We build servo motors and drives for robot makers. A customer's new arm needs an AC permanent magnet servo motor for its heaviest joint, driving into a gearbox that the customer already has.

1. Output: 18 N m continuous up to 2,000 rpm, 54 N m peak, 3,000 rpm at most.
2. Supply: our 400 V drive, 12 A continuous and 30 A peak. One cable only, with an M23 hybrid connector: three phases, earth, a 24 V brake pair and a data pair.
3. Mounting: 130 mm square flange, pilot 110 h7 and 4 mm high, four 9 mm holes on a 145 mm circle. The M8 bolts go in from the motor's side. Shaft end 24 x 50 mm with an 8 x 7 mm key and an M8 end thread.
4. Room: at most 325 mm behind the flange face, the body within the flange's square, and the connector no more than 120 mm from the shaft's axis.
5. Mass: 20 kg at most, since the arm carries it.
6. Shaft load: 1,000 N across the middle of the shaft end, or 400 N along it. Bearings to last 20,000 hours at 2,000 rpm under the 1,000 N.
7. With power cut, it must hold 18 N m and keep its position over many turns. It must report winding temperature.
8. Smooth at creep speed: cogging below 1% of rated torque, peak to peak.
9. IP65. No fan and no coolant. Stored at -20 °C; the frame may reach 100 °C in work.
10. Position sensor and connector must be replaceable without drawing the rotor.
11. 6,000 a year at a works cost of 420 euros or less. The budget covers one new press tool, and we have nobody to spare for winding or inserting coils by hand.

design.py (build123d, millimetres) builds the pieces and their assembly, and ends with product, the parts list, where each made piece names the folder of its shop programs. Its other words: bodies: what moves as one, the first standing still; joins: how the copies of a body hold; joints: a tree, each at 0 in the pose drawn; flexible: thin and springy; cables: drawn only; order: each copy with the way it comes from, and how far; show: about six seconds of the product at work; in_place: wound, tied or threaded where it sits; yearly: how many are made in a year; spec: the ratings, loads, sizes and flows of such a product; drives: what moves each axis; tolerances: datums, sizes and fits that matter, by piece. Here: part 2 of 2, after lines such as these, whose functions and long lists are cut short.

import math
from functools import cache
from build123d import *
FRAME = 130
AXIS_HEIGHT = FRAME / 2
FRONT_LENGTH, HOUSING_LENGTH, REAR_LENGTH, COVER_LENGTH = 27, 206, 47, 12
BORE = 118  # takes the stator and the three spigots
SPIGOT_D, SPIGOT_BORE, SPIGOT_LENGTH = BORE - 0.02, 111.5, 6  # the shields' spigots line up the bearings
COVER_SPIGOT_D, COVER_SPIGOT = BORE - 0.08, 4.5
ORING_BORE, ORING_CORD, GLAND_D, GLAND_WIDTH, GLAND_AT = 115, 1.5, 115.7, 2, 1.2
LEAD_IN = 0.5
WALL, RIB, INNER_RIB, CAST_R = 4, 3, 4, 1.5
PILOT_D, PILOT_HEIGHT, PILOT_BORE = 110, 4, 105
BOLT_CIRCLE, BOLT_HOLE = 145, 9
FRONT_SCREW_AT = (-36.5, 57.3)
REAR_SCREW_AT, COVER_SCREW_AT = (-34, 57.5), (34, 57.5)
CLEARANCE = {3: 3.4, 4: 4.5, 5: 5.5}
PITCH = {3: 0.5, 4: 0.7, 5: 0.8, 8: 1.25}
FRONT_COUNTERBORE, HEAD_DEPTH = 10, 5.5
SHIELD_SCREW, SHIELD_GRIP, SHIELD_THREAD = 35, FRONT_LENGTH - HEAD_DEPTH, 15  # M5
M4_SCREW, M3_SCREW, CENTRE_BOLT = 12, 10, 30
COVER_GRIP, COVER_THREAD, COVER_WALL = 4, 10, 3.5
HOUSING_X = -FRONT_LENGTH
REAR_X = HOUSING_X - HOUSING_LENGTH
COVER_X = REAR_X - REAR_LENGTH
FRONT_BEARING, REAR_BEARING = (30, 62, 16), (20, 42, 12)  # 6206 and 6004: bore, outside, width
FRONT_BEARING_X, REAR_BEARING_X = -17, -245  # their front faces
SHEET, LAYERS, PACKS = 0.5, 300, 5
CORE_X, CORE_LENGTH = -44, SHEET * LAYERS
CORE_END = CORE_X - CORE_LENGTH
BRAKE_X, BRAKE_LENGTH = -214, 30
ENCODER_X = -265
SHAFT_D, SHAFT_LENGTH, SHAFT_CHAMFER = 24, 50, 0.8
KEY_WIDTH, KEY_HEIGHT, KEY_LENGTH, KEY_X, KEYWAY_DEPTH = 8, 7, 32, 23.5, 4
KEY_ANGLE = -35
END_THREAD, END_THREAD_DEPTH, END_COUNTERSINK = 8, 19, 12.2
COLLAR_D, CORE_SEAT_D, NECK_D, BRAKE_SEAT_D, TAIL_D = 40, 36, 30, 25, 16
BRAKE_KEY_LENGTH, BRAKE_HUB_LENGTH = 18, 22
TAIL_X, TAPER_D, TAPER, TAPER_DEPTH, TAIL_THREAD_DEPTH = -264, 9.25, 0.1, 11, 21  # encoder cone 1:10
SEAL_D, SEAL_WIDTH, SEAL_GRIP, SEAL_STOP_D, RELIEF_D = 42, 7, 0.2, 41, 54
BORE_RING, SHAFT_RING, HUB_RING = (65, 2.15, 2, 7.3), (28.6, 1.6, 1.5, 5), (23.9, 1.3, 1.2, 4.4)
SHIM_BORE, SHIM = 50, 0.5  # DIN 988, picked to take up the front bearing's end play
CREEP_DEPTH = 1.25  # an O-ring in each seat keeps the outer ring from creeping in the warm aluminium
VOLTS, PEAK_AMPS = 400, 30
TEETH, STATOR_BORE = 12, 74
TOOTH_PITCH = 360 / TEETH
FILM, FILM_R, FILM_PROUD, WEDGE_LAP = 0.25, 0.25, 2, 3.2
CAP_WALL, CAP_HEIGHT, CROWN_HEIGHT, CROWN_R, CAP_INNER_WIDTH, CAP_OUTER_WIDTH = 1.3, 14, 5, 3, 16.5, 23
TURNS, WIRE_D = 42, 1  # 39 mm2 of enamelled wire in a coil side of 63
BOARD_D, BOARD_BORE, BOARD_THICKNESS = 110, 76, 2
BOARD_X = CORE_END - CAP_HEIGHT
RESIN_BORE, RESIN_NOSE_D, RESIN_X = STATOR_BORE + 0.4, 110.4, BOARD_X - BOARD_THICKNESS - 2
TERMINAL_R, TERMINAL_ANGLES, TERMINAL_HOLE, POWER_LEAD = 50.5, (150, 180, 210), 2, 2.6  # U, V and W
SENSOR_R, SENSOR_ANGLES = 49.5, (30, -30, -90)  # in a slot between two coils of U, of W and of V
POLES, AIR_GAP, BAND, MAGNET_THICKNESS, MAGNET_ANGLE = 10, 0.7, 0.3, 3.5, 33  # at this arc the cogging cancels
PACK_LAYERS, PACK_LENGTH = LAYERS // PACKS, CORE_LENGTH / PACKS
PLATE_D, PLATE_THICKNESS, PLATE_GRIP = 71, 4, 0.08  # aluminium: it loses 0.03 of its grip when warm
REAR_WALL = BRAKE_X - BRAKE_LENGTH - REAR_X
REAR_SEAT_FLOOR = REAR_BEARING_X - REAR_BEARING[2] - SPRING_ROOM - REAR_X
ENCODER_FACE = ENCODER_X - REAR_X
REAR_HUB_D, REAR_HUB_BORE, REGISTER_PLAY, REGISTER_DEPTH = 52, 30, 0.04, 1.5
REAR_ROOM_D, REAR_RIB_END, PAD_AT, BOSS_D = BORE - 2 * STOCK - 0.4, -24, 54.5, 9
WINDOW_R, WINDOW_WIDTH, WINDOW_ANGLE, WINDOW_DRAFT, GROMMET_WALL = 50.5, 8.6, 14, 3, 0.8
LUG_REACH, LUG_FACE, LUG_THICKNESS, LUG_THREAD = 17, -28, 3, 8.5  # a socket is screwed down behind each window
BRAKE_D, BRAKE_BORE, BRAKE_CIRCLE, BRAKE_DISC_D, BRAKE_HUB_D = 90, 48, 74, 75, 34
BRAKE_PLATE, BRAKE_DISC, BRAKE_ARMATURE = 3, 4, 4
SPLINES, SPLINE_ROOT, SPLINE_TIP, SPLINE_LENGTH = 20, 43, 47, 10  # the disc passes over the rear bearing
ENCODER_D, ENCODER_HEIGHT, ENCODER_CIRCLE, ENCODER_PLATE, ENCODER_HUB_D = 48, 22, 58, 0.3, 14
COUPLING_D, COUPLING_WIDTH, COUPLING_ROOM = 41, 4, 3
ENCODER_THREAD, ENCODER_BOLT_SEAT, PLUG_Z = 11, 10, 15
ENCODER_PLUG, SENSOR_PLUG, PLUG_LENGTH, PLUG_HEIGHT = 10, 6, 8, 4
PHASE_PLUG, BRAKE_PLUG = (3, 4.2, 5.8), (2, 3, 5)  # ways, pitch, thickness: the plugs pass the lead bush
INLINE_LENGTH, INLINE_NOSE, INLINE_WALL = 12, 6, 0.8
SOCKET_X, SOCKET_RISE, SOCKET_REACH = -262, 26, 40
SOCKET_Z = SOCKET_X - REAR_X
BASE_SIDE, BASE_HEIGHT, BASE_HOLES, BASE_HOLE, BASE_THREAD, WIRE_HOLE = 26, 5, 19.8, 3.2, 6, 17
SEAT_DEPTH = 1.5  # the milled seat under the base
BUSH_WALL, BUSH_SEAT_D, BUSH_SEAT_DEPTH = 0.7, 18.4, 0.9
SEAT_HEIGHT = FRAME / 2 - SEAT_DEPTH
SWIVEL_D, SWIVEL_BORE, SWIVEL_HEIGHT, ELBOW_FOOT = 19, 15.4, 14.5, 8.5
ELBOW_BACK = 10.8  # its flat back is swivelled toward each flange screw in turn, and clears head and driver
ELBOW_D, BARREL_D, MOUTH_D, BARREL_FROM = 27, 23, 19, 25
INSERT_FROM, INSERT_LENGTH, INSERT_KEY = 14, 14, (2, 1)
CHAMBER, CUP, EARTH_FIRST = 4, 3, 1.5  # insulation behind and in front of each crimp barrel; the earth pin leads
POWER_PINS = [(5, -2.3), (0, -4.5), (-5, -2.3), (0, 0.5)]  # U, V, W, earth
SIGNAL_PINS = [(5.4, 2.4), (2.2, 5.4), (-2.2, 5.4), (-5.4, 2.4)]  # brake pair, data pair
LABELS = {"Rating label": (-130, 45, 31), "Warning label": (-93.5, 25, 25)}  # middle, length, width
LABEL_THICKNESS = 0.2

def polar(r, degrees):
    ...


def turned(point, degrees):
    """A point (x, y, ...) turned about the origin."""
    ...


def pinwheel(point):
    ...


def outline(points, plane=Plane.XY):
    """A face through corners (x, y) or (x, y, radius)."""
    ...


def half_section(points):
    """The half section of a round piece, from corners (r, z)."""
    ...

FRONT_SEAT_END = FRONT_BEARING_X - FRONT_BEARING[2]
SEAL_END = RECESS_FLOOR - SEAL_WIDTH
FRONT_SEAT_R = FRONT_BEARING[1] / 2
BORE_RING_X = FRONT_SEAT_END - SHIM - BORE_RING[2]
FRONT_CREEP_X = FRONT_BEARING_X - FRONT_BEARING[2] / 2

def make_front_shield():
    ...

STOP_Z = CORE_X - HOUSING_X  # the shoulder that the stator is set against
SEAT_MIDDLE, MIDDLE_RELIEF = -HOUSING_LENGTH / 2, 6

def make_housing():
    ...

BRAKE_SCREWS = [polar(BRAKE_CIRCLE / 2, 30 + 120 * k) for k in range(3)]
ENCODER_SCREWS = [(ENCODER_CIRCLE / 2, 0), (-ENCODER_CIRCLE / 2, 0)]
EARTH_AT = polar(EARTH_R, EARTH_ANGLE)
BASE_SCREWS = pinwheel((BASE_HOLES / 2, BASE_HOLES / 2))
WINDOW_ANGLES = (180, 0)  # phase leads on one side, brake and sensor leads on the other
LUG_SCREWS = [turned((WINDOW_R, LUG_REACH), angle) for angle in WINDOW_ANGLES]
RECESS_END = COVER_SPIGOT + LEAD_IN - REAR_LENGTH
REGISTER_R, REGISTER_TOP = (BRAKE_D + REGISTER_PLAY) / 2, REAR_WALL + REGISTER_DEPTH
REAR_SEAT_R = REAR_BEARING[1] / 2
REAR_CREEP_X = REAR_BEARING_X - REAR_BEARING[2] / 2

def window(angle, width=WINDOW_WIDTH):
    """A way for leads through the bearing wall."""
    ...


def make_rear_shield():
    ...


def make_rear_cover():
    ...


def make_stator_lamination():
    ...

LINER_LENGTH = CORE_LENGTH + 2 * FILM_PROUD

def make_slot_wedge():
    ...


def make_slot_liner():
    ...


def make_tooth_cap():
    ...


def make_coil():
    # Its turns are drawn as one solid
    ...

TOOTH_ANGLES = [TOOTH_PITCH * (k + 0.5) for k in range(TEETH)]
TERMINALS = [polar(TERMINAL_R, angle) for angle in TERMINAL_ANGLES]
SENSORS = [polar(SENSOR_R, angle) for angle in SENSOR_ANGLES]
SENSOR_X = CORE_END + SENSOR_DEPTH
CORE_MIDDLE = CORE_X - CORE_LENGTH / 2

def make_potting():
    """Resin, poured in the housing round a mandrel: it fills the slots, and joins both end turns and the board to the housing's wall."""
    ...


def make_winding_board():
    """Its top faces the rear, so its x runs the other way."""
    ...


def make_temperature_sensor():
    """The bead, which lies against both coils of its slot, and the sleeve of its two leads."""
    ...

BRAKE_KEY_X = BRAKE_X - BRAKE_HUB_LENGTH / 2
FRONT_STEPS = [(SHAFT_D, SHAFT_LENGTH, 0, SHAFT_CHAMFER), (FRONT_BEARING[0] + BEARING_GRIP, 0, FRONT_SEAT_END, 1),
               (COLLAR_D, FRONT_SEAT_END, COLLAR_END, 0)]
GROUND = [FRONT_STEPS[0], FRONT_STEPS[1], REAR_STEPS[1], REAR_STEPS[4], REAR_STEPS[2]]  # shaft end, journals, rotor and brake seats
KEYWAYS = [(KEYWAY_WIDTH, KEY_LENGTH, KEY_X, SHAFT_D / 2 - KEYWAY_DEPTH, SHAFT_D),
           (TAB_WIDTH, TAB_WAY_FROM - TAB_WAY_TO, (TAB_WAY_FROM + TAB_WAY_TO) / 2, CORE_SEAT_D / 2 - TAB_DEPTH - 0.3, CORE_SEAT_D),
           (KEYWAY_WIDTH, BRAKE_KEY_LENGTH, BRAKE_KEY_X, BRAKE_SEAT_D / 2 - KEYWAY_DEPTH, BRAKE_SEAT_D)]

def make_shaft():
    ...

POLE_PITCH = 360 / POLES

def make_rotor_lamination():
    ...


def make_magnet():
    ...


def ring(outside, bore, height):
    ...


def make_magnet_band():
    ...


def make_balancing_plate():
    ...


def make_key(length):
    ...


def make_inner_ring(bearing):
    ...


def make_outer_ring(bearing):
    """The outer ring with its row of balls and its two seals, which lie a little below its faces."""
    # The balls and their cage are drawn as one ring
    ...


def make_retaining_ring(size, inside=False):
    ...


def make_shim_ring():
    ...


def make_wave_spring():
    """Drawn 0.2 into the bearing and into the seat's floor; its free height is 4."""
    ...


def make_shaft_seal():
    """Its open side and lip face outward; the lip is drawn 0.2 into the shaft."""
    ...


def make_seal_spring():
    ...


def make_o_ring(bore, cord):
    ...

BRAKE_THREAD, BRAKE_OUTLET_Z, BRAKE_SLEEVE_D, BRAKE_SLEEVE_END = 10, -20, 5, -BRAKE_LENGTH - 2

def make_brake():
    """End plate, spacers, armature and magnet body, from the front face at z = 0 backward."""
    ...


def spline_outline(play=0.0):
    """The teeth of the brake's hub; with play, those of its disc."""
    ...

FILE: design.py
def make_brake_hub():
    """Its teeth are bevelled at the rear, where the disc slides on."""
    bore, hub, tip = BRAKE_SEAT_D / 2 + 0.01, BRAKE_HUB_D / 2, SPLINE_TIP / 2 + 0.1
    with BuildPart() as body:
        revolve(half_section([(bore, 0, 0.8), (tip, 0), (tip, 2 - SPLINE_LENGTH), (SPLINE_ROOT / 2 - 0.5, -SPLINE_LENGTH), (hub, -SPLINE_LENGTH),
                              (hub, -BRAKE_HUB_LENGTH), (bore, -BRAKE_HUB_LENGTH)]), Axis.Z)
        extrude(spline_outline(), amount=BRAKE_HUB_LENGTH, dir=(0, 0, -1), mode=Mode.INTERSECT)
        with Locations((0, BRAKE_SEAT_D / 2)):
            Box(KEY_WIDTH + 0.02, 2 * (KEY_HEIGHT - KEYWAY_DEPTH + 0.3), 2 * BRAKE_HUB_LENGTH, mode=Mode.SUBTRACT)
    return body.part


def make_brake_disc():
    """The friction disc, drawn released, 0.1 clear of end plate and armature."""
    with BuildPart() as disc:
        with BuildSketch(Plane.XY.offset(-BRAKE_PLATE - 0.1)):
            Circle(BRAKE_DISC_D / 2)
            add(spline_outline(0.05), mode=Mode.SUBTRACT)
        extrude(amount=0.2 - BRAKE_DISC)
    return disc.part


PLUG_FLOOR = ENCODER_D / 2 - 2
ENCODER_SOCKETS = [(ENCODER_PLUG, 0), (SENSOR_PLUG, 180)]  # width, turn: the data pair above, the sensors' pair below


def plug_outline(width, grip=0.0):
    """The plug's section, keyed by a cut corner."""
    x, y = width / 2 + grip, PLUG_HEIGHT / 2 + grip
    return outline([(-x, -y), (x, -y), (x, y - 1), (x - 1, y), (-x, y)], Plane.XZ)


def make_encoder():
    """Spring coupling and body, from the mounting face at z = 0 toward the cover.

    The coupling's ring is screwed down by two ears and carries the body on two posts between them, so it gives along the shaft."""
    r, bore = ENCODER_D / 2, ENCODER_HUB_D / 2
    with BuildPart() as encoder:
        with BuildSketch():
            SlotCenterToCenter(ENCODER_CIRCLE, 7)
            Circle(COUPLING_D / 2)
            Circle(COUPLING_D / 2 - COUPLING_WIDTH, mode=Mode.SUBTRACT)
            with Locations(ENCODER_SCREWS):
                Circle(CLEARANCE[3] / 2, mode=Mode.SUBTRACT)
        extrude(amount=ENCODER_PLATE)
        with BuildSketch(Plane.XY.offset(ENCODER_PLATE)):
            with PolarLocations((COUPLING_D - COUPLING_WIDTH) / 2, 2, 90):
                Circle(COUPLING_WIDTH / 2 - 0.2)
        extrude(amount=COUPLING_ROOM - ENCODER_PLATE)
        revolve(half_section([(bore, COUPLING_ROOM), (r, COUPLING_ROOM), (r, 9), (r - 1, 9), (r - 1, ENCODER_HEIGHT, 1.5),
                              (bore, ENCODER_HEIGHT)]), Axis.Z)
        for width, turn in ENCODER_SOCKETS:
            socket = Rot(0, 0, turn) * Pos(0, PLUG_FLOOR, PLUG_Z)
            with Locations(socket):
                Box(width + 3, 10, PLUG_HEIGHT + 3)
            extrude(socket * plug_outline(width), amount=PLUG_LENGTH, dir=(*polar(1, 90 + turn), 0), mode=Mode.SUBTRACT)
    return encoder.part


def make_encoder_hub():
    r, mouth, cone_length = ENCODER_HUB_D / 2 - 0.05, ENCODER_X - TAIL_X, TAPER_DEPTH - 1.5
    top, bolt = ENCODER_HEIGHT - 1, CLEARANCE[4] / 2
    with BuildPart() as hub:
        revolve(half_section([(bolt, mouth - cone_length), ((TAPER_D - TAPER * cone_length) / 2, mouth - cone_length), (TAPER_D / 2, mouth),
                              (TAPER_D / 2, 1), (r, 1), (r, top), (4, top), (4, ENCODER_BOLT_SEAT), (bolt, ENCODER_BOLT_SEAT)]), Axis.Z)
    return hub.part


def make_encoder_plug(width):
    with BuildPart() as plug:
        extrude(plug_outline(width, 0.02), amount=PLUG_LENGTH, dir=(0, 1, 0))
    return plug.part


def inline_outline(size, inset=0.0):
    """The section of an in-line plug, with its ways along y; one end is square, as its key."""
    ways, pitch, thickness = size
    x, y = thickness / 2 - inset, (ways - 1) * pitch / 2 + thickness / 2 - inset
    return outline([(-x, -y, x - 0.1), (x, -y, x - 0.1), (x, y, 0.5), (-x, y, 0.5)])


def make_inline_socket(size):
    """Its mouth is at z = 0 and faces -z; the lug beside the mouth takes its screw."""
    with BuildPart() as socket:
        extrude(inline_outline(size), amount=INLINE_LENGTH)
        with BuildSketch():
            with Locations((0, LUG_REACH / 2)):
                SlotCenterToCenter(LUG_REACH, size[2], rotation=90)
            with Locations((0, LUG_REACH)):
                Circle(3.2)
                Circle(CLEARANCE[3] / 2, mode=Mode.SUBTRACT)
        extrude(amount=LUG_THICKNESS)
        extrude(inline_outline(size, INLINE_WALL), amount=INLINE_NOSE, mode=Mode.SUBTRACT)
    return socket.part


def make_inline_plug(size):
    with BuildPart() as plug:
        extrude(inline_outline(size), amount=INLINE_NOSE - INLINE_LENGTH)
        extrude(inline_outline(size, INLINE_WALL - 0.02), amount=INLINE_NOSE)
    return plug.part


def make_window_grommet():
    with BuildPart() as grommet:
        add(window(0))
        add(window(0, WINDOW_WIDTH - 2 * GROMMET_WALL), mode=Mode.SUBTRACT)
    return grommet.part


TAG_THICKNESS, TAG_REACH = 0.8, 14
LOCK_WASHER = (8, 4.3, 0.5)


def make_lock_washer():
    """Its teeth are drawn pressed flat."""
    outside, bore, _ = LOCK_WASHER
    with BuildPart() as washer:
        add(ring(*LOCK_WASHER))
        with PolarLocations(outside / 2, 8):
            Box((outside - bore) / 2, 1.2, 2, mode=Mode.SUBTRACT)
    return washer.part


def make_earth_tag():
    with BuildPart() as tag:
        with BuildSketch():
            Circle(4)
            Rectangle(TAG_REACH - 5, 3.5, align=(Align.MIN, Align.CENTER))
            Circle(2.15, mode=Mode.SUBTRACT)
        extrude(amount=TAG_THICKNESS)
        with Locations((TAG_REACH - 3.5, 0, 2)):
            Cylinder(2, 7, rotation=(0, 90, 0))
    return tag.part


BASE_RING_BORE, BASE_RING_CORD = 19, 1.5
RISE = FRAME / 2 + SOCKET_RISE - SEAT_HEIGHT  # the connector's pieces stand on the seat, mouth toward +x
MOUTH_PLANE = Plane.YZ.shift_origin((0, 0, RISE))


def make_lead_bush():
    """Lines the hole under the connector, whose base shuts its collar in; the seat is at z = 0."""
    r, collar, length = WIRE_HOLE / 2 - 0.1, BUSH_SEAT_D / 2 - 0.1, SEAT_HEIGHT - PAD_AT + 0.5
    top = BUSH_WALL - BUSH_SEAT_DEPTH
    with BuildPart() as bush:
        revolve(half_section([(r - BUSH_WALL, top, 0.3), (collar, top), (collar, -BUSH_SEAT_DEPTH), (r, -BUSH_SEAT_DEPTH), (r, LEAD_IN - length),
                              (r - 0.2, -length), (r - BUSH_WALL, -length, 0.3)]), Axis.Z)
    return bush.part


def make_connector_base():
    top, r = BASE_HEIGHT + SEAT_DEPTH, SWIVEL_D / 2
    with BuildPart() as base:
        with BuildSketch():
            RectangleRounded(BASE_SIDE, BASE_SIDE, 3.1)
        extrude(amount=top + 1)
        chamfer(base.faces().sort_by(Axis.Z)[-1].edges(), 0.4)
        revolve(half_section([(0, top), (r, top), (r, SWIVEL_HEIGHT - LEAD_IN), (r - LEAD_IN, SWIVEL_HEIGHT), (0, SWIVEL_HEIGHT)]), Axis.Z)
        Hole(SWIVEL_BORE / 2)
        gland = BASE_RING_BORE / 2 - 0.1
        revolve(half_section([(gland, 0), (gland + 2, 0), (gland + 2, 1.15), (gland, 1.15)]), Axis.Z, mode=Mode.SUBTRACT)
        with Locations([(*p, top + 1) for p in BASE_SCREWS]):
            CounterBoreHole(BASE_HOLE / 2, 3.3, top + 1 - BASE_HEIGHT)
    return base.part


def make_connector_elbow():
    r, barrel, side, collar = ELBOW_D / 2, BARREL_D / 2, ELBOW_D / 2 - 0.5, BARREL_FROM - 3
    with BuildPart() as elbow:
        # head: square-shouldered at the back, round at the collar
        for x, width, height, rise, corner in ((-ELBOW_BACK, 2 * side, ELBOW_D, 0.5, 5), (10, 2 * side, ELBOW_D, 0.5, 7),
                                               (collar, ELBOW_D - 0.4, ELBOW_D - 0.4, 0, r - 1.5)):
            with BuildSketch(MOUTH_PLANE.offset(x)):
                with Locations((0, rise)):
                    RectangleRounded(width, height, corner)
        loft()
        # upright, on the swivel
        revolve(half_section([(0, ELBOW_FOOT), (barrel - 0.7, ELBOW_FOOT), (side - 0.2, ELBOW_FOOT + 4, 4), (side - 0.2, RISE), (0, RISE)]), Axis.Z)
        extrude(outline([(-ELBOW_BACK, -r - 0.2, 8), (SOCKET_REACH, -r - 0.2), (SOCKET_REACH, r + 0.2), (-ELBOW_BACK, r + 0.2, 8)]),
                amount=2 * RISE, mode=Mode.INTERSECT)
        # the curved step in each cheek, and the two lugs on the roof
        with BuildSketch(Plane.XZ) as cheek:
            add(outline([(-ELBOW_BACK, ELBOW_FOOT), (2, ELBOW_FOOT), (2, RISE + 3, 12), (-ELBOW_BACK, RISE + 13)]))
        for way in (1, -1):
            extrude(Pos(0, way * (side - 0.7)) * cheek.sketch, amount=2, dir=(0, way, 0), mode=Mode.SUBTRACT)
        with BuildSketch(MOUTH_PLANE.offset(0.5 - ELBOW_BACK)):
            with Locations((7.5, r - 1.3), (-7.5, r - 1.3)):
                Circle(2.3)
        extrude(amount=5)
        # collar and coupling
        revolve(outline([(collar, 0), (collar, r), (BARREL_FROM - 1, r, 1), (BARREL_FROM - 1, barrel + 0.7),
                         (BARREL_FROM + 1, barrel + 0.7, 0.4), (BARREL_FROM + 1, barrel), (SOCKET_REACH - 4, barrel),
                         (SOCKET_REACH - 3.5, barrel - 0.6), (SOCKET_REACH, barrel - 0.6, 0.5), (SOCKET_REACH, 0)], Plane.XY.offset(RISE)),
                Axis((0, 0, RISE), (1, 0, 0)))
        revolve(half_section([(0, ELBOW_FOOT), (SWIVEL_D / 2, ELBOW_FOOT), (SWIVEL_D / 2, SWIVEL_HEIGHT), (SWIVEL_BORE / 2, SWIVEL_HEIGHT),
                              (SWIVEL_BORE / 2 + 0.8, SWIVEL_HEIGHT + 2), (SWIVEL_BORE / 2 + 0.8, RISE), (0, RISE)]), Axis.Z, mode=Mode.SUBTRACT)
        revolve(outline([(-8.7, 0), (-8.7, 8.7, 8), (INSERT_FROM, 8.7), (INSERT_FROM, MOUTH_D / 2), (SOCKET_REACH, MOUTH_D / 2), (SOCKET_REACH, 0)],
                        Plane.XY.offset(RISE)), Axis((0, 0, RISE), (1, 0, 0)), mode=Mode.SUBTRACT)
        # the key that clocks the insert and guides the plug
        with BuildSketch(MOUTH_PLANE.offset(INSERT_FROM)):
            with Locations((0, MOUTH_D / 2)):
                Rectangle(INSERT_KEY[0], 2 * INSERT_KEY[1])
        extrude(amount=SOCKET_REACH - 1 - INSERT_FROM)
    return elbow.part


POWER_PIN_D, SIGNAL_PIN_D = 2, 1
PIN_FROM, PIN_TO = INSERT_FROM + CHAMBER, SOCKET_REACH - 3
POWER_PIN_X = [PIN_FROM, PIN_FROM, PIN_FROM, PIN_FROM + EARTH_FIRST]


def make_connector_insert():
    """Each contact lies in a chamber of its own; the plug's sleeves enter the cups in front."""
    with BuildPart() as insert:
        with BuildSketch():
            Circle(MOUTH_D / 2)
            with Locations((0, MOUTH_D / 2)):
                Rectangle(INSERT_KEY[0] + 0.1, 2 * INSERT_KEY[1] + 0.1, mode=Mode.SUBTRACT)
        extrude(amount=INSERT_LENGTH)
        for pins, d in ((POWER_PINS, POWER_PIN_D), (SIGNAL_PINS, SIGNAL_PIN_D)):
            with Locations([(*p, INSERT_LENGTH) for p in pins]):
                CounterBoreHole(d / 2 + 0.5, d / 2 + 0.8, CUP)
    return insert.part


def make_pin(d):
    shank, length = INSERT_LENGTH - CHAMBER - CUP, PIN_TO - PIN_FROM
    with BuildPart() as pin:
        revolve(half_section([(0, 0), (d / 2 + 0.5, 0), (d / 2 + 0.5, shank), (d / 2, shank), (d / 2, length, 0.4 * d), (0, length)]), Axis.Z)
    return pin.part


def make_label(length, width):
    with BuildPart() as label:
        with BuildSketch():
            RectangleRounded(length, width, 1)
        extrude(amount=LABEL_THICKNESS)
    return label.part


def make_cap_screw(size, length):
    head, key = {4: (7, 3), 5: (8.5, 4)}[size]
    r, tip = size / 2, 0.12 * size
    with BuildPart() as screw:
        revolve(half_section([(0, -length), (r - tip, -length), (r, tip - length), (r, 0), (head / 2, 0), (head / 2, 0.9 * size),
                              (head / 2 - 0.08 * size, size), (0, size)]), Axis.Z)
        with BuildSketch(Plane.XY.offset(size)):
            RegularPolygon(key / 2, 6, major_radius=False)
        extrude(amount=-0.55 * size, mode=Mode.SUBTRACT)
    return screw.part


def make_pan_screw(length):
    with BuildPart() as screw:
        revolve(half_section([(0, -length), (1.15, -length), (1.5, 0.35 - length), (1.5, 0), (2.8, 0), (2.8, 2.4, 1.3), (0, 2.4)]), Axis.Z)
        with BuildSketch(Plane.XY.offset(2.4)):
            Rectangle(2.8, 0.7)
            Rectangle(0.7, 2.8)
        extrude(amount=-1.4, mode=Mode.SUBTRACT)
    return screw.part


# ---------------------------------------------------------------- assembly

def at(x, place=(0, 0), turn=0.0):
    """On the motor's axis at x, or at a place beside it, with the piece's z toward the shaft end."""
    return Pos(x, 0, AXIS_HEIGHT) * Plane.YZ.location * Pos(*place) * Rot(0, 0, turn)


def on_rotor(x, turn=0.0):
    return at(x, turn=KEY_ANGLE + turn)


BACKWARD = Rot(0, 180, 0)
ON_SEAT = Pos(SOCKET_X, 0, AXIS_HEIGHT + SEAT_HEIGHT)
INLINE_X = REAR_X + LUG_FACE - LUG_THICKNESS
PHASE_SIDE, BRAKE_SIDE = (at(INLINE_X, polar(WINDOW_R, angle), angle) for angle in WINDOW_ANGLES)
GLAND_MIDDLE = GLAND_AT + GLAND_WIDTH / 2
TAG_ANGLE = 20

if __name__ == "__main__":
    stator_lamination, rotor_lamination = make_stator_lamination(), make_rotor_lamination()
    liner, cap, coil, magnet, plate = make_slot_liner(), make_tooth_cap(), make_coil(), make_magnet(), make_balancing_plate()
    o_ring, power_pin, signal_pin = make_o_ring(ORING_BORE, ORING_CORD), make_pin(POWER_PIN_D), make_pin(SIGNAL_PIN_D)
    shield_screw, m4_screw, m3_screw = make_cap_screw(5, SHIELD_SCREW), make_cap_screw(4, M4_SCREW), make_pan_screw(M3_SCREW)
    grommet, wedge, sensor = make_window_grommet(), make_slot_wedge(), make_temperature_sensor()
    assembly = Compound(children=[
        at(HOUSING_X) * make_housing(),  # Housing-1
        at(0) * make_front_shield(),  # Front shield-1
        at(REAR_X) * make_rear_shield(),  # Rear shield-1
        at(COVER_X) * make_rear_cover(),  # Rear cover-1
        *[at(x) * o_ring for x in (HOUSING_X - GLAND_MIDDLE, REAR_X + GLAND_MIDDLE, COVER_X + GLAND_MIDDLE)],  # Spigot O-ring
        *[at(-HEAD_DEPTH, p) * shield_screw for p in pinwheel(FRONT_SCREW_AT)],  # Shield screw with thread lock
        *[at(REAR_X - SHIELD_GRIP, p) * BACKWARD * shield_screw for p in pinwheel(REAR_SCREW_AT)],  # Shield screw with thread lock
        *[at(COVER_X - COVER_GRIP, p) * BACKWARD * m4_screw for p in pinwheel(COVER_SCREW_AT)],  # Cover screw with thread lock
        *[at(CORE_X - SHEET * (k + 1)) * stator_lamination for k in range(LAYERS)],  # Stator lamination
        *[at(CORE_END - FILM_PROUD, turn=TOOTH_PITCH * k) * liner for k in range(TEETH)],  # Slot liner
        *[at(CORE_X, turn=a) * cap for a in TOOTH_ANGLES],  # Tooth cap
        *[at(CORE_END, turn=a) * Rot(180, 0, 0) * cap for a in TOOTH_ANGLES],  # Tooth cap
        *[at(CORE_MIDDLE, turn=a) * coil for a in TOOTH_ANGLES],  # Coil
        *[at(CORE_END - FILM_PROUD, turn=TOOTH_PITCH * k) * wedge for k in range(TEETH)],  # Slot wedge
        at(BOARD_X) * BACKWARD * make_winding_board(),  # Winding board-1
        *[at(SENSOR_X, p) * BACKWARD * sensor for p in SENSORS],  # Temperature sensor
        at(0) * make_potting(),  # Potting-1
        on_rotor(0) * make_shaft(),  # Shaft-1
        on_rotor(KEY_X) * Pos(0, KEYWAYS[0][3]) * make_key(KEY_LENGTH),  # Shaft key-1
        *[on_rotor(x) * plate for x in (CORE_X, CORE_END - PLATE_THICKNESS)],  # Balancing plate
        *[on_rotor(CORE_X - SHEET * (k + 1)) * rotor_lamination for k in range(LAYERS)],  # Rotor lamination
        *[on_rotor(CORE_X - PACK_LENGTH * (n + 1), POLE_PITCH * (k + 0.5)) * magnet for n in range(PACKS) for k in range(POLES)],  # Magnet
        on_rotor(CORE_END) * make_magnet_band(),  # Magnet band-1
        on_rotor(FRONT_SEAT_END) * make_inner_ring(FRONT_BEARING),  # Front bearing inner ring-1
        at(FRONT_SEAT_END) * make_outer_ring(FRONT_BEARING),  # Front bearing outer ring-1
        at(FRONT_CREEP_X) * make_o_ring(FRONT_BEARING[1], ORING_CORD),  # Front seat O-ring-1
        at(FRONT_SEAT_END - SHIM) * make_shim_ring(),  # Shim ring-1
        at(BORE_RING_X) * make_retaining_ring(BORE_RING, inside=True),  # Bore retaining ring-1
        on_rotor(FRONT_BEARING_X) * make_retaining_ring(SHAFT_RING),  # Shaft retaining ring-1
        at(SEAL_END) * make_shaft_seal(),  # Shaft seal-1
        at(SEAL_END) * make_seal_spring(),  # Seal garter-1
        on_rotor(BRAKE_KEY_X) * Pos(0, KEYWAYS[2][3]) * make_key(BRAKE_KEY_LENGTH),  # Brake key-1
        on_rotor(BRAKE_X) * make_brake_hub(),  # Brake hub-1
        on_rotor(BRAKE_X) * make_brake_disc(),  # Brake disc-1
        at(BRAKE_X) * make_brake(),  # Brake-1
        on_rotor(BRAKE_X - BRAKE_HUB_LENGTH - HUB_RING[2]) * make_retaining_ring(HUB_RING),  # Hub retaining ring-1
        *[at(REAR_X + REAR_WALL - WALL, p) * BACKWARD * m4_screw for p in BRAKE_SCREWS],  # Brake screw with thread lock
        on_rotor(REAR_BEARING_X - REAR_BEARING[2]) * make_inner_ring(REAR_BEARING),  # Rear bearing inner ring-1
        at(REAR_BEARING_X - REAR_BEARING[2]) * make_outer_ring(REAR_BEARING),  # Rear bearing outer ring-1
        at(REAR_CREEP_X) * make_o_ring(REAR_BEARING[1], ORING_CORD),  # Rear seat O-ring-1
        at(REAR_X + REAR_SEAT_FLOOR) * make_wave_spring(),  # Wave spring-1
        at(ENCODER_X) * BACKWARD * make_encoder(),  # Encoder-1
        on_rotor(ENCODER_X) * BACKWARD * make_encoder_hub(),  # Encoder hub-1
        on_rotor(ENCODER_X - ENCODER_BOLT_SEAT) * BACKWARD * make_cap_screw(4, CENTRE_BOLT),  # Encoder bolt with thread lock-1
        *[at(ENCODER_X - ENCODER_PLATE, p) * BACKWARD * m3_screw for p in ENCODER_SCREWS],  # Encoder screw with thread lock
        at(ENCODER_X - PLUG_Z, (0, PLUG_FLOOR)) * BACKWARD * make_encoder_plug(ENCODER_PLUG),  # Encoder plug-1
        at(ENCODER_X - PLUG_Z, (0, -PLUG_FLOOR), 180) * BACKWARD * make_encoder_plug(SENSOR_PLUG),  # Sensor plug-1
        PHASE_SIDE * make_inline_socket(PHASE_PLUG),  # Phase socket-1
        PHASE_SIDE * make_inline_plug(PHASE_PLUG),  # Phase plug-1
        BRAKE_SIDE * make_inline_socket(BRAKE_PLUG),  # Brake socket-1
        BRAKE_SIDE * make_inline_plug(BRAKE_PLUG),  # Brake plug-1
        *[at(INLINE_X, p) * BACKWARD * m3_screw for p in LUG_SCREWS],  # Socket screw with thread lock
        at(ENCODER_X, EARTH_AT, TAG_ANGLE) * Rot(180, 0, 0) * make_earth_tag(),  # Earth tag-1
        at(ENCODER_X - TAG_THICKNESS, EARTH_AT) * BACKWARD * make_lock_washer(),  # Earth lock washer-1
        at(ENCODER_X - TAG_THICKNESS - LOCK_WASHER[2], EARTH_AT) * BACKWARD * m4_screw,  # Earth screw-1
        *[at(REAR_X, turn=angle) * grommet for angle in WINDOW_ANGLES],  # Window grommet
        ON_SEAT * make_lead_bush(),  # Lead bush-1
        ON_SEAT * make_connector_base(),  # Connector base-1
        ON_SEAT * Pos(0, 0, 0.55) * make_o_ring(BASE_RING_BORE, BASE_RING_CORD),  # Connector O-ring-1
        *[ON_SEAT * Pos(*p, BASE_HEIGHT) * m3_screw for p in BASE_SCREWS],  # Connector screw with thread lock
        ON_SEAT * make_connector_elbow(),  # Connector elbow-1
        ON_SEAT * MOUTH_PLANE.offset(INSERT_FROM).location * make_connector_insert(),  # Connector insert-1
        *[ON_SEAT * MOUTH_PLANE.offset(x).location * Pos(*p) * power_pin for p, x in zip(POWER_PINS, POWER_PIN_X)],  # Power pin
        *[ON_SEAT * MOUTH_PLANE.offset(PIN_FROM).location * Pos(*p) * signal_pin for p in SIGNAL_PINS],  # Signal pin
        Pos(LABELS["Rating label"][0], 0, FRAME) * make_label(*LABELS["Rating label"][1:]),  # Rating label-1
        Pos(LABELS["Warning label"][0], 0, FRAME) * make_label(*LABELS["Warning label"][1:]),  # Warning label-1
    ])

# ---------------------------------------------------------------- product

FRONT, BACK, UP, DOWN = [1, 0, 0], [-1, 0, 0], [0, 0, 1], [0, 0, -1]
KEY_SIDE = [0, *polar(1, 90 + KEY_ANGLE)]


def copies(name, last, first=1):
    return [f"{name}-{k}" for k in range(first, last + 1)]


def put(names, way, travel):
    return {"put": [names] if isinstance(names, str) else names, "from": way, "travel": travel}


def stacked(names):
    return [{"put": names[:1]}, *[put(name, BACK, 5) for name in names[1:]]]


def bonded(names):
    """Laminations are baked together by their bonding varnish."""
    return [[upper, lower, "glue"] for lower, upper in zip(names, names[1:])]


def female(size, start, end):
    return {"male": False, "d": size, "pitch": PITCH[size], "from": list(start), "to": list(end)}


def point(x, place, way):
    return ["frame", [x, place[0], AXIS_HEIGHT + place[1]], list(way)]


def round_axis(x, r, angle, way):
    """A point of a lead that runs round the shaft; way is 1 toward greater angles."""
    return point(x, polar(r, angle), [0, *polar(1, angle + 90 * way)])


def up_to_pin(pin, start, bend, end=PIN_FROM, back=0.0):
    """A lead's way up through the connector, from a height above the axis to its pin."""
    x, top = SOCKET_X - pin[1] - back, FRAME / 2 + SOCKET_RISE + pin[1]
    return [point(x, (pin[0], start), UP), point(x, (pin[0], top - bend), UP), point(x + bend, (pin[0], top), FRONT),
            point(SOCKET_X + end, (pin[0], top), FRONT)]


SOCKET_BACK, PLUG_BACK = INLINE_X + INLINE_LENGTH, INLINE_X + INLINE_NOSE - INLINE_LENGTH
PHASE_WAYS = [(-WINDOW_R, PHASE_PLUG[1] * k) for k in (1, 0, -1)]
BRAKE_WAYS = [(WINDOW_R, BRAKE_PLUG[1] * k / 2) for k in (1, -1)]


def phase_lead(terminal, way):
    return [point(BOARD_X - BOARD_THICKNESS, terminal, BACK), point(RESIN_X, terminal, BACK), point(REAR_X + REGISTER_TOP + 1, way, BACK),
            point(SOCKET_BACK, way, BACK)]

def phase_tail(way, pin):
    """From the phase plug, round behind the earth screw, to the receptacle."""
    x, r = PLUG_BACK - 14 + 0.65 * way[1], WINDOW_R - 3 - 0.7 * way[1]
    return [point(PLUG_BACK, way, BACK), round_axis(x, WINDOW_R - 1, 161 - way[1], -1), round_axis(x, r, 136, -1),
            point(SOCKET_X - pin[1] - 9, (pin[0] - 12, r - 5.5), [0.6, 0.75, 0.25]), *up_to_pin(pin, PAD_AT + 2, 11.5, back=2)]


def earth_lead(pin):
    way = [0, *polar(1, TAG_ANGLE)]
    tag = [a + b for a, b in zip(EARTH_AT, polar(TAG_REACH, TAG_ANGLE))]
    return [point(ENCODER_X - 2, tag, way), *up_to_pin(pin, PAD_AT + 3, 12, POWER_PIN_X[3])]


def brake_lead(way):
    return [point(BRAKE_X + BRAKE_SLEEVE_END, way, BACK), point(SOCKET_BACK, way, BACK)]


def brake_tail(way, pin):
    x, r = PLUG_BACK - 9 + way[1], WINDOW_R - 3 - way[1]
    return [point(PLUG_BACK, way, BACK), round_axis(x, WINDOW_R - 1, 14, 1), round_axis(x, r, 42, 1),
            point(SOCKET_X - pin[1] - 2, (pin[0] + 10, r - 3), [0.35, -0.9, 0.25]), *up_to_pin(pin, PAD_AT + 1, 14)]


def at_plug(side, place):
    """Where a lead meets the encoder's upper (1) or lower (-1) plug."""
    return point(ENCODER_X - PLUG_Z, (place, side * (PLUG_FLOOR + PLUG_LENGTH)), UP)


def data_lead(pin, place):
    return [at_plug(1, place), *up_to_pin(pin, PAD_AT - 2, 14)]


def sensor_end(angle, side, way):
    return point(RESIN_X, turned((SENSOR_R, 0.55 * side), angle), way)


def sensor_link(start, end):
    """The sensors are wired in series."""
    x = RESIN_X - 5
    return [sensor_end(start, -1, BACK), round_axis(x, SENSOR_R, start - 7, -1), round_axis(x, SENSOR_R, end + 7, -1), sensor_end(end, 1, FRONT)]


def sensor_lead(angle, side):
    """From the first (1) or last (-1) sensor, through the brake's window, to the encoder."""
    x, passing, back = RESIN_X - 9, (WINDOW_R - 0.5 + 0.6 * side, -7), ENCODER_X - PLUG_Z - side
    return [sensor_end(angle, side, BACK), round_axis(x, SENSOR_R, angle - 11 * side, -side), round_axis(x, SENSOR_R, 9 * side - 8, -side),
            point(x - 8, passing, BACK), point(back + 9, passing, BACK), round_axis(back, WINDOW_R - 1, -20, -1),
            point(back, (10 + side, -41), [0, -1, 0]), at_plug(-1, side)]


STATOR_STACK, ROTOR_STACK = copies("Stator lamination", LAYERS), copies("Rotor lamination", LAYERS)
ROTOR_PACKS = [ROTOR_STACK[n * PACK_LAYERS:(n + 1) * PACK_LAYERS] for n in range(PACKS)]
GRIPPED = [name for k, name in enumerate(STATOR_STACK) if abs(STOP_Z - SHEET * (k + 0.5) - SEAT_MIDDLE) > MIDDLE_RELIEF / 2]
MAGNETS, COILS, LINERS = copies("Magnet", PACKS * POLES), copies("Coil", TEETH), copies("Slot liner", TEETH)
WEDGES, BEADS = copies("Slot wedge", TEETH), copies("Temperature sensor", len(SENSORS))
FRONT_CAPS, REAR_CAPS = copies("Tooth cap", TEETH), copies("Tooth cap", 2 * TEETH, TEETH + 1)
PINS = copies("Power pin", len(POWER_PINS)) + copies("Signal pin", len(SIGNAL_PINS))
ON_JOINT, ON_SPIGOT = (BORE + FRAME) / 4, GLAND_AT + GLAND_WIDTH + 0.4  # where joint faces and spigots are gauged
SEAT_LANDS = (4, -4)  # a bearing seat is gauged on both sides of its O-ring
BALL_BEARING = "ball bearing 6206-2RS C3, 30 x 62 x 16"
OIL_SEAL = "radial shaft seal DIN 3760 A 30 x 42 x 7 with garter spring"
HOLDING_BRAKE = "spring-applied holding brake 20 N m, 24 V DC 20 W, 90 x 30, with splined hub"
ABSOLUTE_ENCODER = ("multi-turn absolute encoder, 23 bit, two-wire digital link 7 to 12 V, with PTC input, cone 1:10, "
                    "spring coupling for 0.75 each way")

product = {
    "name": "AC permanent magnet servo motor, 130 mm frame, 18 N m",
    "yearly": 6000,
    "pieces": {
        "Housing": {"folder": "housing", "material": "aluminium 6063-T6", "finish": "black paint"},
        "Front shield": {"folder": "front_shield", "material": "aluminium A356", "finish": "aluminium", "inside": "black paint"},
        "Rear shield": {"folder": "rear_shield", "material": "aluminium A356", "finish": "black paint"},
        "Rear cover": {"folder": "rear_cover", "material": "aluminium A356", "finish": "#b9bcaa paint"},
        "Shaft": {"folder": "shaft", "material": "steel C45", "finish": "polished steel"},
        "Stator lamination": {"folder": "stator_lamination", "material": "electrical steel M400-50A", "finish": "steel"},
        "Rotor lamination": {"folder": "rotor_lamination", "material": "electrical steel M400-50A", "finish": "steel"},
        "Balancing plate": {"folder": "balancing_plate", "material": "aluminium 6061-T6", "finish": "aluminium"},
        "Tooth cap": {"folder": "tooth_cap", "material": "PBT-GF30 V0", "finish": "#d8c890 plastic"},
        "Winding board": {"folder": "winding_board", "material": "FR4", "finish": "green plastic"},
        "Coil": {"bought": f"enamelled copper winding wire {WIRE_D:.1f}, grade 2, class H: {TURNS} turns", "material": "copper",
                 "finish": "copper", "grams": 105},
        "Slot liner": {"bought": "slot insulation DMD 0.25 (polyester fleece and film), class F, creased", "material": "PET",
                       "finish": "white plastic"},
        "Slot wedge": {"bought": "slot closing strip, polyester film 0.25, class F, creased", "material": "PET", "finish": "white plastic"},
        "Potting": {"bought": "epoxy potting resin, class F", "material": "epoxy", "finish": "clear", "grams": 345},
        "Temperature sensor": {"bought": "PTC winding temperature sensor 140 C, double-sleeved, one of a DIN 44082 triplet",
                               "finish": "blue plastic", "grams": 0.3},
        # Five in a row make a pole; the rows are magnetised north and south in turn, each parallel to its middle radius.
        # Their width is ground within 0.05, and their outer edges are rounded R1.
        "Magnet": {"bought": f"sintered NdFeB arc magnet N42SH, R36 x R32.5 x 30, {MAGNET_ANGLE} degrees, nickel-plated", "material": "NdFeB",
                   "finish": "nickel", "grams": 15.4},
        "Magnet band": {"bought": "resin-impregnated glass fibre banding tape 0.3", "material": "glass fibre", "finish": "#cfc28a plastic",
                        "grams": 19},
        "Shaft key": {"bought": f"parallel key DIN 6885 A 8 x 7 x {KEY_LENGTH}", "material": "steel C45", "finish": "steel"},
        "Brake key": {"bought": f"parallel key DIN 6885 A 8 x 7 x {BRAKE_KEY_LENGTH}", "material": "steel C45", "finish": "steel"},
        "Front bearing inner ring": {"bought": BALL_BEARING, "finish": "steel", "grams": 70},
        "Front bearing outer ring": {"bought": BALL_BEARING, "finish": "steel", "grams": 130},
        "Rear bearing inner ring": {"bought": "BEARING 6004", "finish": "steel", "grams": 23},  # sealed on both sides, 2RS C3
        "Rear bearing outer ring": {"bought": "BEARING 6004", "finish": "steel", "grams": 46},
        "Shim ring": {"bought": f"shim ring DIN 988 {SHIM_BORE} x {FRONT_BEARING[1]} x {SHIM}", "material": "spring steel", "finish": "steel"},
        "Bore retaining ring": {"bought": "retaining ring (circlip) DIN 472 62 x 2", "material": "spring steel", "finish": "blackened steel",
                                "flexible": True},
        "Shaft retaining ring": {"bought": "retaining ring (circlip) DIN 471 30 x 1.5", "material": "spring steel", "finish": "blackened steel",
                                 "flexible": True},
        "Hub retaining ring": {"bought": "retaining ring (circlip) DIN 471 25 x 1.2", "material": "spring steel", "finish": "blackened steel",
                               "flexible": True},
        "Wave spring": {"bought": "wave spring washer 41 x 34.5 x 0.45, four waves, free height 4, 140 N at 3", "material": "spring steel",
                        "finish": "blackened steel", "flexible": True},
        "Shaft seal": {"bought": OIL_SEAL, "material": "rubber FKM", "finish": "black rubber", "grams": 8},
        "Seal garter": {"bought": OIL_SEAL, "material": "stainless steel 304", "finish": "stainless steel", "grams": 1},
        "Spigot O-ring": {"bought": "ORING 115x1.5", "material": "rubber FKM", "finish": "black rubber"},
        "Front seat O-ring": {"bought": "ORING 62x1.5", "material": "rubber FKM", "finish": "black rubber"},
        "Rear seat O-ring": {"bought": "ORING 42x1.5", "material": "rubber FKM", "finish": "black rubber"},
        "Connector O-ring": {"bought": "ORING 19x1.5", "material": "rubber FKM", "finish": "black rubber"},
        # Without its 24 V the brake holds the shaft; it is drawn released, as when the motor runs
        "Brake": {"bought": HOLDING_BRAKE, "finish": "zinc steel", "grams": 890,
                  "threads": [female(4, (*p, -BRAKE_LENGTH), (*p, BRAKE_THREAD - BRAKE_LENGTH)) for p in BRAKE_SCREWS]},
        "Brake hub": {"bought": HOLDING_BRAKE, "finish": "blackened steel", "grams": 115},
        "Brake disc": {"bought": HOLDING_BRAKE, "finish": "dark grey plastic", "grams": 25},
        "Encoder": {"bought": ABSOLUTE_ENCODER, "finish": "dark grey plastic", "grams": 75},
        "Encoder hub": {"bought": ABSOLUTE_ENCODER, "finish": "stainless steel", "grams": 22},
        "Encoder plug": {"bought": "keyed crimp plug, 4 ways, pitch 2, 2 A", "finish": "white plastic", "grams": 0.5},
        "Sensor plug": {"bought": "keyed crimp plug, 2 ways, pitch 2, 2 A", "finish": "white plastic", "grams": 0.3},
        "Phase socket": {"bought": "keyed crimp socket with screw lug, 3 ways, pitch 4.2, 2 mm contacts, 600 V 30 A", "finish": "black plastic",
                         "grams": 3},
        "Phase plug": {"bought": "keyed crimp plug, 3 ways, pitch 4.2, 2 mm contacts, 600 V 30 A", "finish": "black plastic", "grams": 3},
        "Brake socket": {"bought": "keyed crimp socket with screw lug, 2 ways, pitch 3, 5 A", "finish": "white plastic", "grams": 1},
        "Brake plug": {"bought": "keyed crimp plug, 2 ways, pitch 3, 5 A", "finish": "white plastic", "grams": 1},
        "Earth tag": {"bought": "crimp ring terminal DIN 46234 M4, 1.5 mm2", "material": "copper", "finish": "tin", "grams": 1},
        "Earth lock washer": {"bought": "toothed lock washer DIN 6797 A 4.3", "material": "spring steel", "finish": "zinc steel"},
        "Window grommet": {"bought": "silicone edging strip 0.8, cut to length", "material": "silicone", "finish": "black rubber"},
        "Lead bush": {"bought": "insulating collar bush (grommet) for a 17 hole", "material": "PA6", "finish": "white plastic"},
        "Connector base": {"bought": "M23 receptacle flange 26 x 26 with swivel", "material": "zinc", "finish": "nickel", "grams": 21},
        "Connector elbow": {"bought": "M23 angled receptacle housing, rotatable, IP67", "material": "zinc", "finish": "nickel", "grams": 75},
        "Connector insert": {"bought": "M23 hybrid connector insert, 3 + earth + 4 poles, 630 V 30 A", "finish": "light grey plastic", "grams": 4},
        "Power pin": {"bought": "crimp pin contact 2 mm, gold-plated, 30 A", "material": "brass", "finish": "gold"},
        "Signal pin": {"bought": "crimp pin contact 1 mm, gold-plated, 7 A", "material": "brass", "finish": "gold"},
        "Rating label": {"bought": "self-adhesive polyester label 45 x 31", "material": "PET", "finish": "white plastic"},
        "Warning label": {"bought": "self-adhesive polyester label 25 x 25", "material": "PET", "finish": "white plastic"},
        "Shield screw with thread lock": {"bought": f"ISO4762 M5x{SHIELD_SCREW}", "finish": "blackened steel"},
        "Cover screw with thread lock": {"bought": f"ISO4762 M4x{M4_SCREW}", "finish": "zinc steel"},
        "Brake screw with thread lock": {"bought": f"ISO4762 M4x{M4_SCREW}", "finish": "zinc steel"},
        "Earth screw": {"bought": f"ISO4762 M4x{M4_SCREW}", "finish": "zinc steel"},
        "Encoder bolt with thread lock": {"bought": f"ISO4762 M4x{CENTRE_BOLT}", "finish": "zinc steel"},
        "Encoder screw with thread lock": {"bought": f"ISO7045 M3x{M3_SCREW}", "finish": "zinc steel"},
        "Socket screw with thread lock": {"bought": f"ISO7045 M3x{M3_SCREW}", "finish": "zinc steel"},
        "Connector screw with thread lock": {"bought": f"ISO7045 M3x{M3_SCREW}", "finish": "zinc steel"},
    },
    "bodies": {
        "frame": ["Housing-1"],
        "rotor": ["Shaft-1", "Shaft key-1", "Brake key-1", *copies("Balancing plate", 2), *ROTOR_STACK, *MAGNETS, "Magnet band-1",
                  "Front bearing inner ring-1", "Rear bearing inner ring-1", "Shaft retaining ring-1", "Hub retaining ring-1", "Brake hub-1",
                  "Brake disc-1", "Encoder hub-1", "Encoder bolt with thread lock-1"],
    },
    "joins": [
        *bonded(STATOR_STACK),  # bonding varnish, baked under pressure
        *[[name, "Housing-1", "press"] for name in GRIPPED],  # shrunk into the housing, which is heated to 170 C
        *[[name, "Potting-1", "glue"] for name in LINERS + WEDGES + FRONT_CAPS + REAR_CAPS + COILS + BEADS + [STATOR_STACK[0], "Housing-1"]],
        *[[name, "Winding board-1", "solder"] for name in COILS],
        *[join for pack in ROTOR_PACKS for join in bonded(pack)],
        *[[name, "Shaft-1", "press"] for name in ROTOR_STACK + copies("Balancing plate", 2)],  # shrunk on
        *[[name, ahead, "glue"] for name, ahead in zip(MAGNETS, ["Balancing plate-1"] * POLES + MAGNETS)],
        *[[name, "Balancing plate-2", "glue"] for name in MAGNETS[-POLES:]],
        *[["Magnet band-1", name, "glue"] for name in MAGNETS],
        *[[name, "Shaft-1", "press"] for name in ("Shaft key-1", "Brake key-1", "Front bearing inner ring-1", "Rear bearing inner ring-1")],
        ["Shaft seal-1", "Front shield-1", "press"],
        ["Bore retaining ring-1", "Front shield-1", "snap"],
        ["Shaft retaining ring-1", "Shaft-1", "snap"],
        ["Hub retaining ring-1", "Shaft-1", "snap"],
        # The plugs latch
        *[[f"{name} plug-1", "Encoder-1", "press"] for name in ("Encoder", "Sensor")],
        *[[f"{name} plug-1", f"{name} socket-1", "press"] for name in ("Phase", "Brake")],
        *[[name, "Rear shield-1", "glue"] for name in copies("Window grommet", len(WINDOW_ANGLES))],
        # The receptacle is sold with its elbow on a sealed swivel; the insert latches in it, and the pins in the insert
        ["Connector elbow-1", "Connector base-1", "press"],
        ["Connector insert-1", "Connector elbow-1", "press"],
        *[[name, "Connector insert-1", "press"] for name in PINS],
        *[[f"{name}-1", "Housing-1", "glue"] for name in LABELS],
    ],
    "joints": [{"name": "shaft", "type": "hinge", "on": "frame", "moves": "rotor", "at": [0, 0, AXIS_HEIGHT], "axis": FRONT}],
    # 1.9 N m an ampere when warm: 9.5 A rated, 30 A peak; 2,000 rpm rated (3.8 kW), 3,000 at most, where it induces 371 V.
    "drives": [{"joint": "shaft", "by": ["Coil-1", "Magnet-1"], "rated": 18, "peak": 54, "speed": 18000, "brake": True}],
    # All rails come from the servo drive in its cabinet, through the one M23 connector; the drive also has the fuses,
    # the overload protection and the stop circuit.
    #   Motor: three phases, 400 V, 9.5 A rated and 30 A peak; leads of 1.5 mm2 from three power pins to the phase plug,
    #     and from its socket to the winding board.
    #   Earth: 1.5 mm2 from the fourth power pin to the earth screw in the rear shield.
    #   Brake: 24 V DC, 0.85 A, from the drive's brake output; a pair from two signal pins to the brake plug, and on from its socket.
    #   Encoder: 7 to 12 V, 0.15 A, on its data pair; from the other two signal pins to the encoder plug.
    #   Temperature sensors: one in each phase, in series, read by the encoder; a pair from the stator to the sensor plug.
    # The receptacle is wired on the bench and comes off with its plugs; stator and brake each keep their own socket.
    "cables": [
        *[{"d": POWER_LEAD, "finish": f"{colour} plastic", "through": lead}
          for colour, terminal, way, pin in zip(("red", "blue", "black"), TERMINALS, PHASE_WAYS, POWER_PINS)
          for lead in (phase_lead(terminal, way), phase_tail(way, pin))],
        {"d": POWER_LEAD, "finish": "#8fb020 plastic", "through": earth_lead(POWER_PINS[3])},
        *[{"d": 1.5, "finish": f"{colour} plastic", "through": lead}
          for colour, way, pin in zip(("brown", "orange"), BRAKE_WAYS, SIGNAL_PINS[1::-1]) for lead in (brake_lead(way), brake_tail(way, pin))],
        {"d": 1.2, "finish": "green plastic", "through": data_lead(SIGNAL_PINS[2], -1)},
        {"d": 1.2, "finish": "grey plastic", "through": data_lead(SIGNAL_PINS[3], -3)},
        *[{"d": 1, "finish": "white plastic", "through": lead}
          for lead in (sensor_lead(SENSOR_ANGLES[0], 1), *map(sensor_link, SENSOR_ANGLES, SENSOR_ANGLES[1:]), sensor_lead(SENSOR_ANGLES[-1], -1))],
    ],
    "order": [
        {"group": "stator", "steps": [
            *stacked(STATOR_STACK),
            put(LINERS, BACK, LINER_LENGTH),
            put(FRONT_CAPS, FRONT, 10),
            put(REAR_CAPS, BACK, 10),
            {"put": COILS, "in_place": "wound"},
            put(WEDGES, BACK, LINER_LENGTH + CAP_HEIGHT),
            put(BEADS, BACK, 35),
            put("Winding board-1", BACK, 10)]},
        *[{"group": f"rotor pack {n + 1}", "steps": stacked(pack)} for n, pack in enumerate(ROTOR_PACKS)],
        {"group": "rotor", "steps": [
            {"put": ["Shaft-1"]},
            put("Balancing plate-1", BACK, 230),
            *[put(f"@rotor pack {n + 1}", BACK, 225 - n * PACK_LENGTH) for n in range(PACKS)],
            *[put(MAGNETS[n * POLES:(n + 1) * POLES], BACK, 225 - n * PACK_LENGTH) for n in range(PACKS)],
            put("Balancing plate-2", BACK, 75),
            {"put": ["Magnet band-1"], "in_place": "wound"},
            put("Brake key-1", KEY_SIDE, 30)]},
        {"group": "drive end", "steps": [
            {"put": ["Front shield-1"]},
            put("Front seat O-ring-1", BACK, 20),
            put(["Front bearing outer ring-1", "Front bearing inner ring-1"], BACK, 30),
            put("Shim ring-1", BACK, 15),
            put("Bore retaining ring-1", BACK, 15),
            put("@rotor", BACK, 100),
            put("Shaft retaining ring-1", FRONT, 75),
            put("Spigot O-ring-1", BACK, 240)]},
        {"group": "rear end", "steps": [
            {"put": ["Rear shield-1"]},
            put("Wave spring-1", FRONT, 40),
            put("Rear seat O-ring-1", FRONT, 30),
            put(copies("Window grommet", len(WINDOW_ANGLES)), FRONT, 25),
            put("Spigot O-ring-2", FRONT, 10),
            put(["Brake-1", "Brake disc-1"], FRONT, 30),  # its springs hold the disc centred
            put(copies("Brake screw with thread lock", 3), BACK, 50),
            put("Brake socket-1", BACK, 35),
            put("Socket screw with thread lock-2", BACK, 35)]},
        {"group": "contacts", "steps": [{"put": ["Connector insert-1"]}, put(PINS, BACK, 25)]},
        {"group": "cover", "steps": [{"put": ["Rear cover-1"]}, put("Spigot O-ring-3", FRONT, 10)]},
        {"put": ["Housing-1"]},
        put("@stator", BACK, 210),
        {"put": ["Potting-1"], "in_place": "poured"},
        put("@drive end", FRONT, 245),
        put(copies("Shield screw with thread lock", 4), FRONT, 50),
        put("Brake hub-1", BACK, 55),
        put("Hub retaining ring-1", BACK, 80),
        put(["Rear bearing outer ring-1", "Rear bearing inner ring-1"], BACK, 80),
        put("@rear end", BACK, 130),  # the bearing guides it, and the shaft is turned until the disc finds the hub's teeth
        put(copies("Shield screw with thread lock", 8, 5), BACK, 190),
        put("Phase socket-1", BACK, 35),  # the stator's leads have come through their window, and their contacts latch in it
        put("Socket screw with thread lock-1", BACK, 35),
        put(["Encoder-1", "Encoder hub-1"], BACK, 180),
        put("Encoder bolt with thread lock-1", BACK, 220),
        put(copies("Encoder screw with thread lock", 2), BACK, 200),
        put("Lead bush-1", UP, 12),
        put("Connector O-ring-1", UP, 15),
        put("Connector base-1", UP, 20),
        put(copies("Connector screw with thread lock", 4), UP, 40),
        put("Connector elbow-1", UP, 50),  # it comes on its base, and its flat back is swivelled to each screw
        put("@contacts", FRONT, 30),
        put("Earth tag-1", BACK, 25),
        put("Earth lock washer-1", BACK, 30),
        put("Earth screw-1", BACK, 45),
        {"put": ["Encoder plug-1"], "path": [[0, 0, 8], [-15, 0, 0]]},
        {"put": ["Sensor plug-1"], "path": [[0, 0, -8], [-15, 0, 0]]},
        put(["Phase plug-1", "Brake plug-1"], BACK, 30),
        put("@cover", BACK, 240),
        put(copies("Cover screw with thread lock", 4), BACK, 270),
        put(["Shaft seal-1", "Seal garter-1"], FRONT, 70),
        put("Shaft key-1", KEY_SIDE, 15),
        put([f"{name}-1" for name in LABELS], UP, 10),
    ],
    "show": [{"move": {"shaft": 90}, "seconds": 0.6}, {"move": {"shaft": 180}, "seconds": 0.6}, {"move": {"shaft": -180}, "seconds": 1.2},
             {"move": {"shaft": 1080}, "seconds": 2, "steady": True}, {"move": {"shaft": 0}, "seconds": 1.8}],
    # Each shield's spigot, joint face and bearing seat are turned in one set-up. The flange runs true within 0.1, as IEC 60072-1 asks.
    "tolerances": {
        "Housing": {"general": "ISO 2768-mK", "datums": [[0, ON_JOINT, 0], [0, BORE / 2, -SPIGOT_LENGTH / 2]],
                    "features": [{"at": [0, BORE / 2, -SPIGOT_LENGTH / 2], "size": "H6"},
                                 {"at": [0, BORE / 2, SPIGOT_LENGTH / 2 - HOUSING_LENGTH], "size": "H6", "position": 0.04, "ra": 1.6},
                                 *[{"at": [0, BORE / 2, SEAT_MIDDLE + way * CORE_LENGTH / 4], "size": "JS7", "position": 0.04} for way in (1, -1)],
                                 {"at": [0, ON_JOINT, -HOUSING_LENGTH], "place": 0.05}]},
        "Front shield": {"general": "ISO 2768-mK", "datums": [[0, ON_JOINT, -FRONT_LENGTH], [0, SPIGOT_D / 2, -FRONT_LENGTH - ON_SPIGOT]],
                         "features": [{"at": [0, SPIGOT_D / 2, -FRONT_LENGTH - ON_SPIGOT], "size": "js6"},
                                      *[{"at": [0, FRONT_SEAT_R, FRONT_CREEP_X + land], "size": [-0.006, 0.013], "position": 0.025, "ra": 0.8}
                                        for land in SEAT_LANDS],  # J6
                                      {"at": [0, FRONT_SEAT_R + CREEP_DEPTH, FRONT_CREEP_X], "size": "H9"},
                                      {"at": [0, PILOT_D / 2, PILOT_HEIGHT / 2], "size": "h7", "position": 0.04},
                                      {"at": [0, SEAL_D / 2, SEAL_END + SEAL_WIDTH / 2], "size": "H8", "position": 0.05, "ra": 1.6},
                                      {"at": [0, ON_JOINT, 0], "place": 0.02},
                                      {"at": [0, FRONT_SEAT_R - 2, FRONT_BEARING_X], "place": 0.05}]},
        "Rear shield": {"general": "ISO 2768-mK", "datums": [[0, ON_JOINT, 0], [0, SPIGOT_D / 2, ON_SPIGOT]],
                        "features": [{"at": [0, SPIGOT_D / 2, ON_SPIGOT], "size": "js6"},
                                     *[{"at": [0, REAR_SEAT_R, REAR_CREEP_X - REAR_X + land], "size": "H6", "position": 0.02, "ra": 0.8}
                                       for land in SEAT_LANDS],
                                     {"at": [0, REAR_SEAT_R + CREEP_DEPTH, REAR_CREEP_X - REAR_X], "size": "H9"},
                                     {"at": [0, REGISTER_R, REAR_WALL + REGISTER_DEPTH / 2], "size": "JS8", "position": 0.05},
                                     {"at": [0, BORE / 2, RECESS_END - 2], "size": "H7"},
                                     {"at": [0, BRAKE_CIRCLE / 2, REAR_WALL], "place": 0.1},
                                     {"at": [0, REAR_SEAT_R - 3, REAR_SEAT_FLOOR], "place": 0.05},
                                     {"at": [ENCODER_CIRCLE / 2, 3, ENCODER_FACE], "place": 0.05},
                                     *[{"at": [*p, COVER_THREAD / 2 - REAR_LENGTH], "position": 0.2} for p in pinwheel(COVER_SCREW_AT)],
                                     *[{"at": [x, SEAT_HEIGHT - BASE_THREAD / 2, SOCKET_Z + z], "position": 0.1} for x, z in BASE_SCREWS]]},
        "Rear cover": {"general": "ISO 2768-mK", "datums": [[ON_JOINT, 0, 0], [0, COVER_SPIGOT_D / 2, ON_SPIGOT]],
                       "features": [{"at": [0, COVER_SPIGOT_D / 2, ON_SPIGOT], "size": "h7"},
                                    *[{"at": [*p, -COVER_GRIP / 2], "position": 0.2} for p in pinwheel(COVER_SCREW_AT)]]},
        "Shaft": {"general": "ISO 2768-mK", "datums": [[COLLAR_D / 2 - 2, 0, FRONT_SEAT_END], [FRONT_STEPS[1][0] / 2, 0, FRONT_SEAT_END + 8]],
                  "features": [*[{"at": [d / 2, 0, (start + end) / 2 - 1], "size": band, "position": 0.02, "ra": 0.8}
                                 for (d, start, end, _), band in zip(GROUND, ("js6", "js5", "js5", "js6", "js6"))],  # the journals come out k5
                               # The cone is ground to a plug gauge: 0.008 on its diameter is 0.08 along the shaft.
                               {"at": [0, 0, TAIL_X + TAPER_DEPTH / 2], "d": TAPER_D - TAPER * TAPER_DEPTH / 2, "size": [-0.008, 0.008],
                                "position": 0.02, "ra": 0.8},
                               *[{"at": [0, floor + 1, z + length / 2], "size": [-0.02, 0.015]} for _, length, z, floor, _ in KEYWAYS[::2]],  # P9
                               *[{"at": [r, 0, z], "place": 0.05} for r, z in ((BRAKE_SEAT_D / 2 - 1, REAR_BEARING_X), (TAIL_D / 2 - 2, TAIL_X))]]},
        "Balancing plate": {"general": "ISO 2768-mK", "datums": [[0, PLATE_D / 2 - 5, 0], [0, 0, PLATE_THICKNESS / 2]],
                            "features": [{"at": [0, 0, PLATE_THICKNESS / 2], "size": "JS7"}]},
    },
    "spec": {
        "grams": 16000,
        "size": [SHAFT_LENGTH - COVER_X + COVER_LENGTH, FRAME, 170],
        "volts": VOLTS, "watts": 3800, "ip": 65, "rpm": 3000,
        "celsius": [-20, 100],  # from cold storage to the frame's own heat at rated load
        "mates": [["Front shield-1", f"PCD {BOLT_CIRCLE}"], ["Shaft-1", f"M{END_THREAD}"]],
        "loads": [{"on": "Shaft-1", "newtons": 1000, "way": DOWN, "at": [SHAFT_LENGTH / 2, 0, AXIS_HEIGHT]},
                  {"joint": "shaft", "newton_metres": 54}],
    },
}
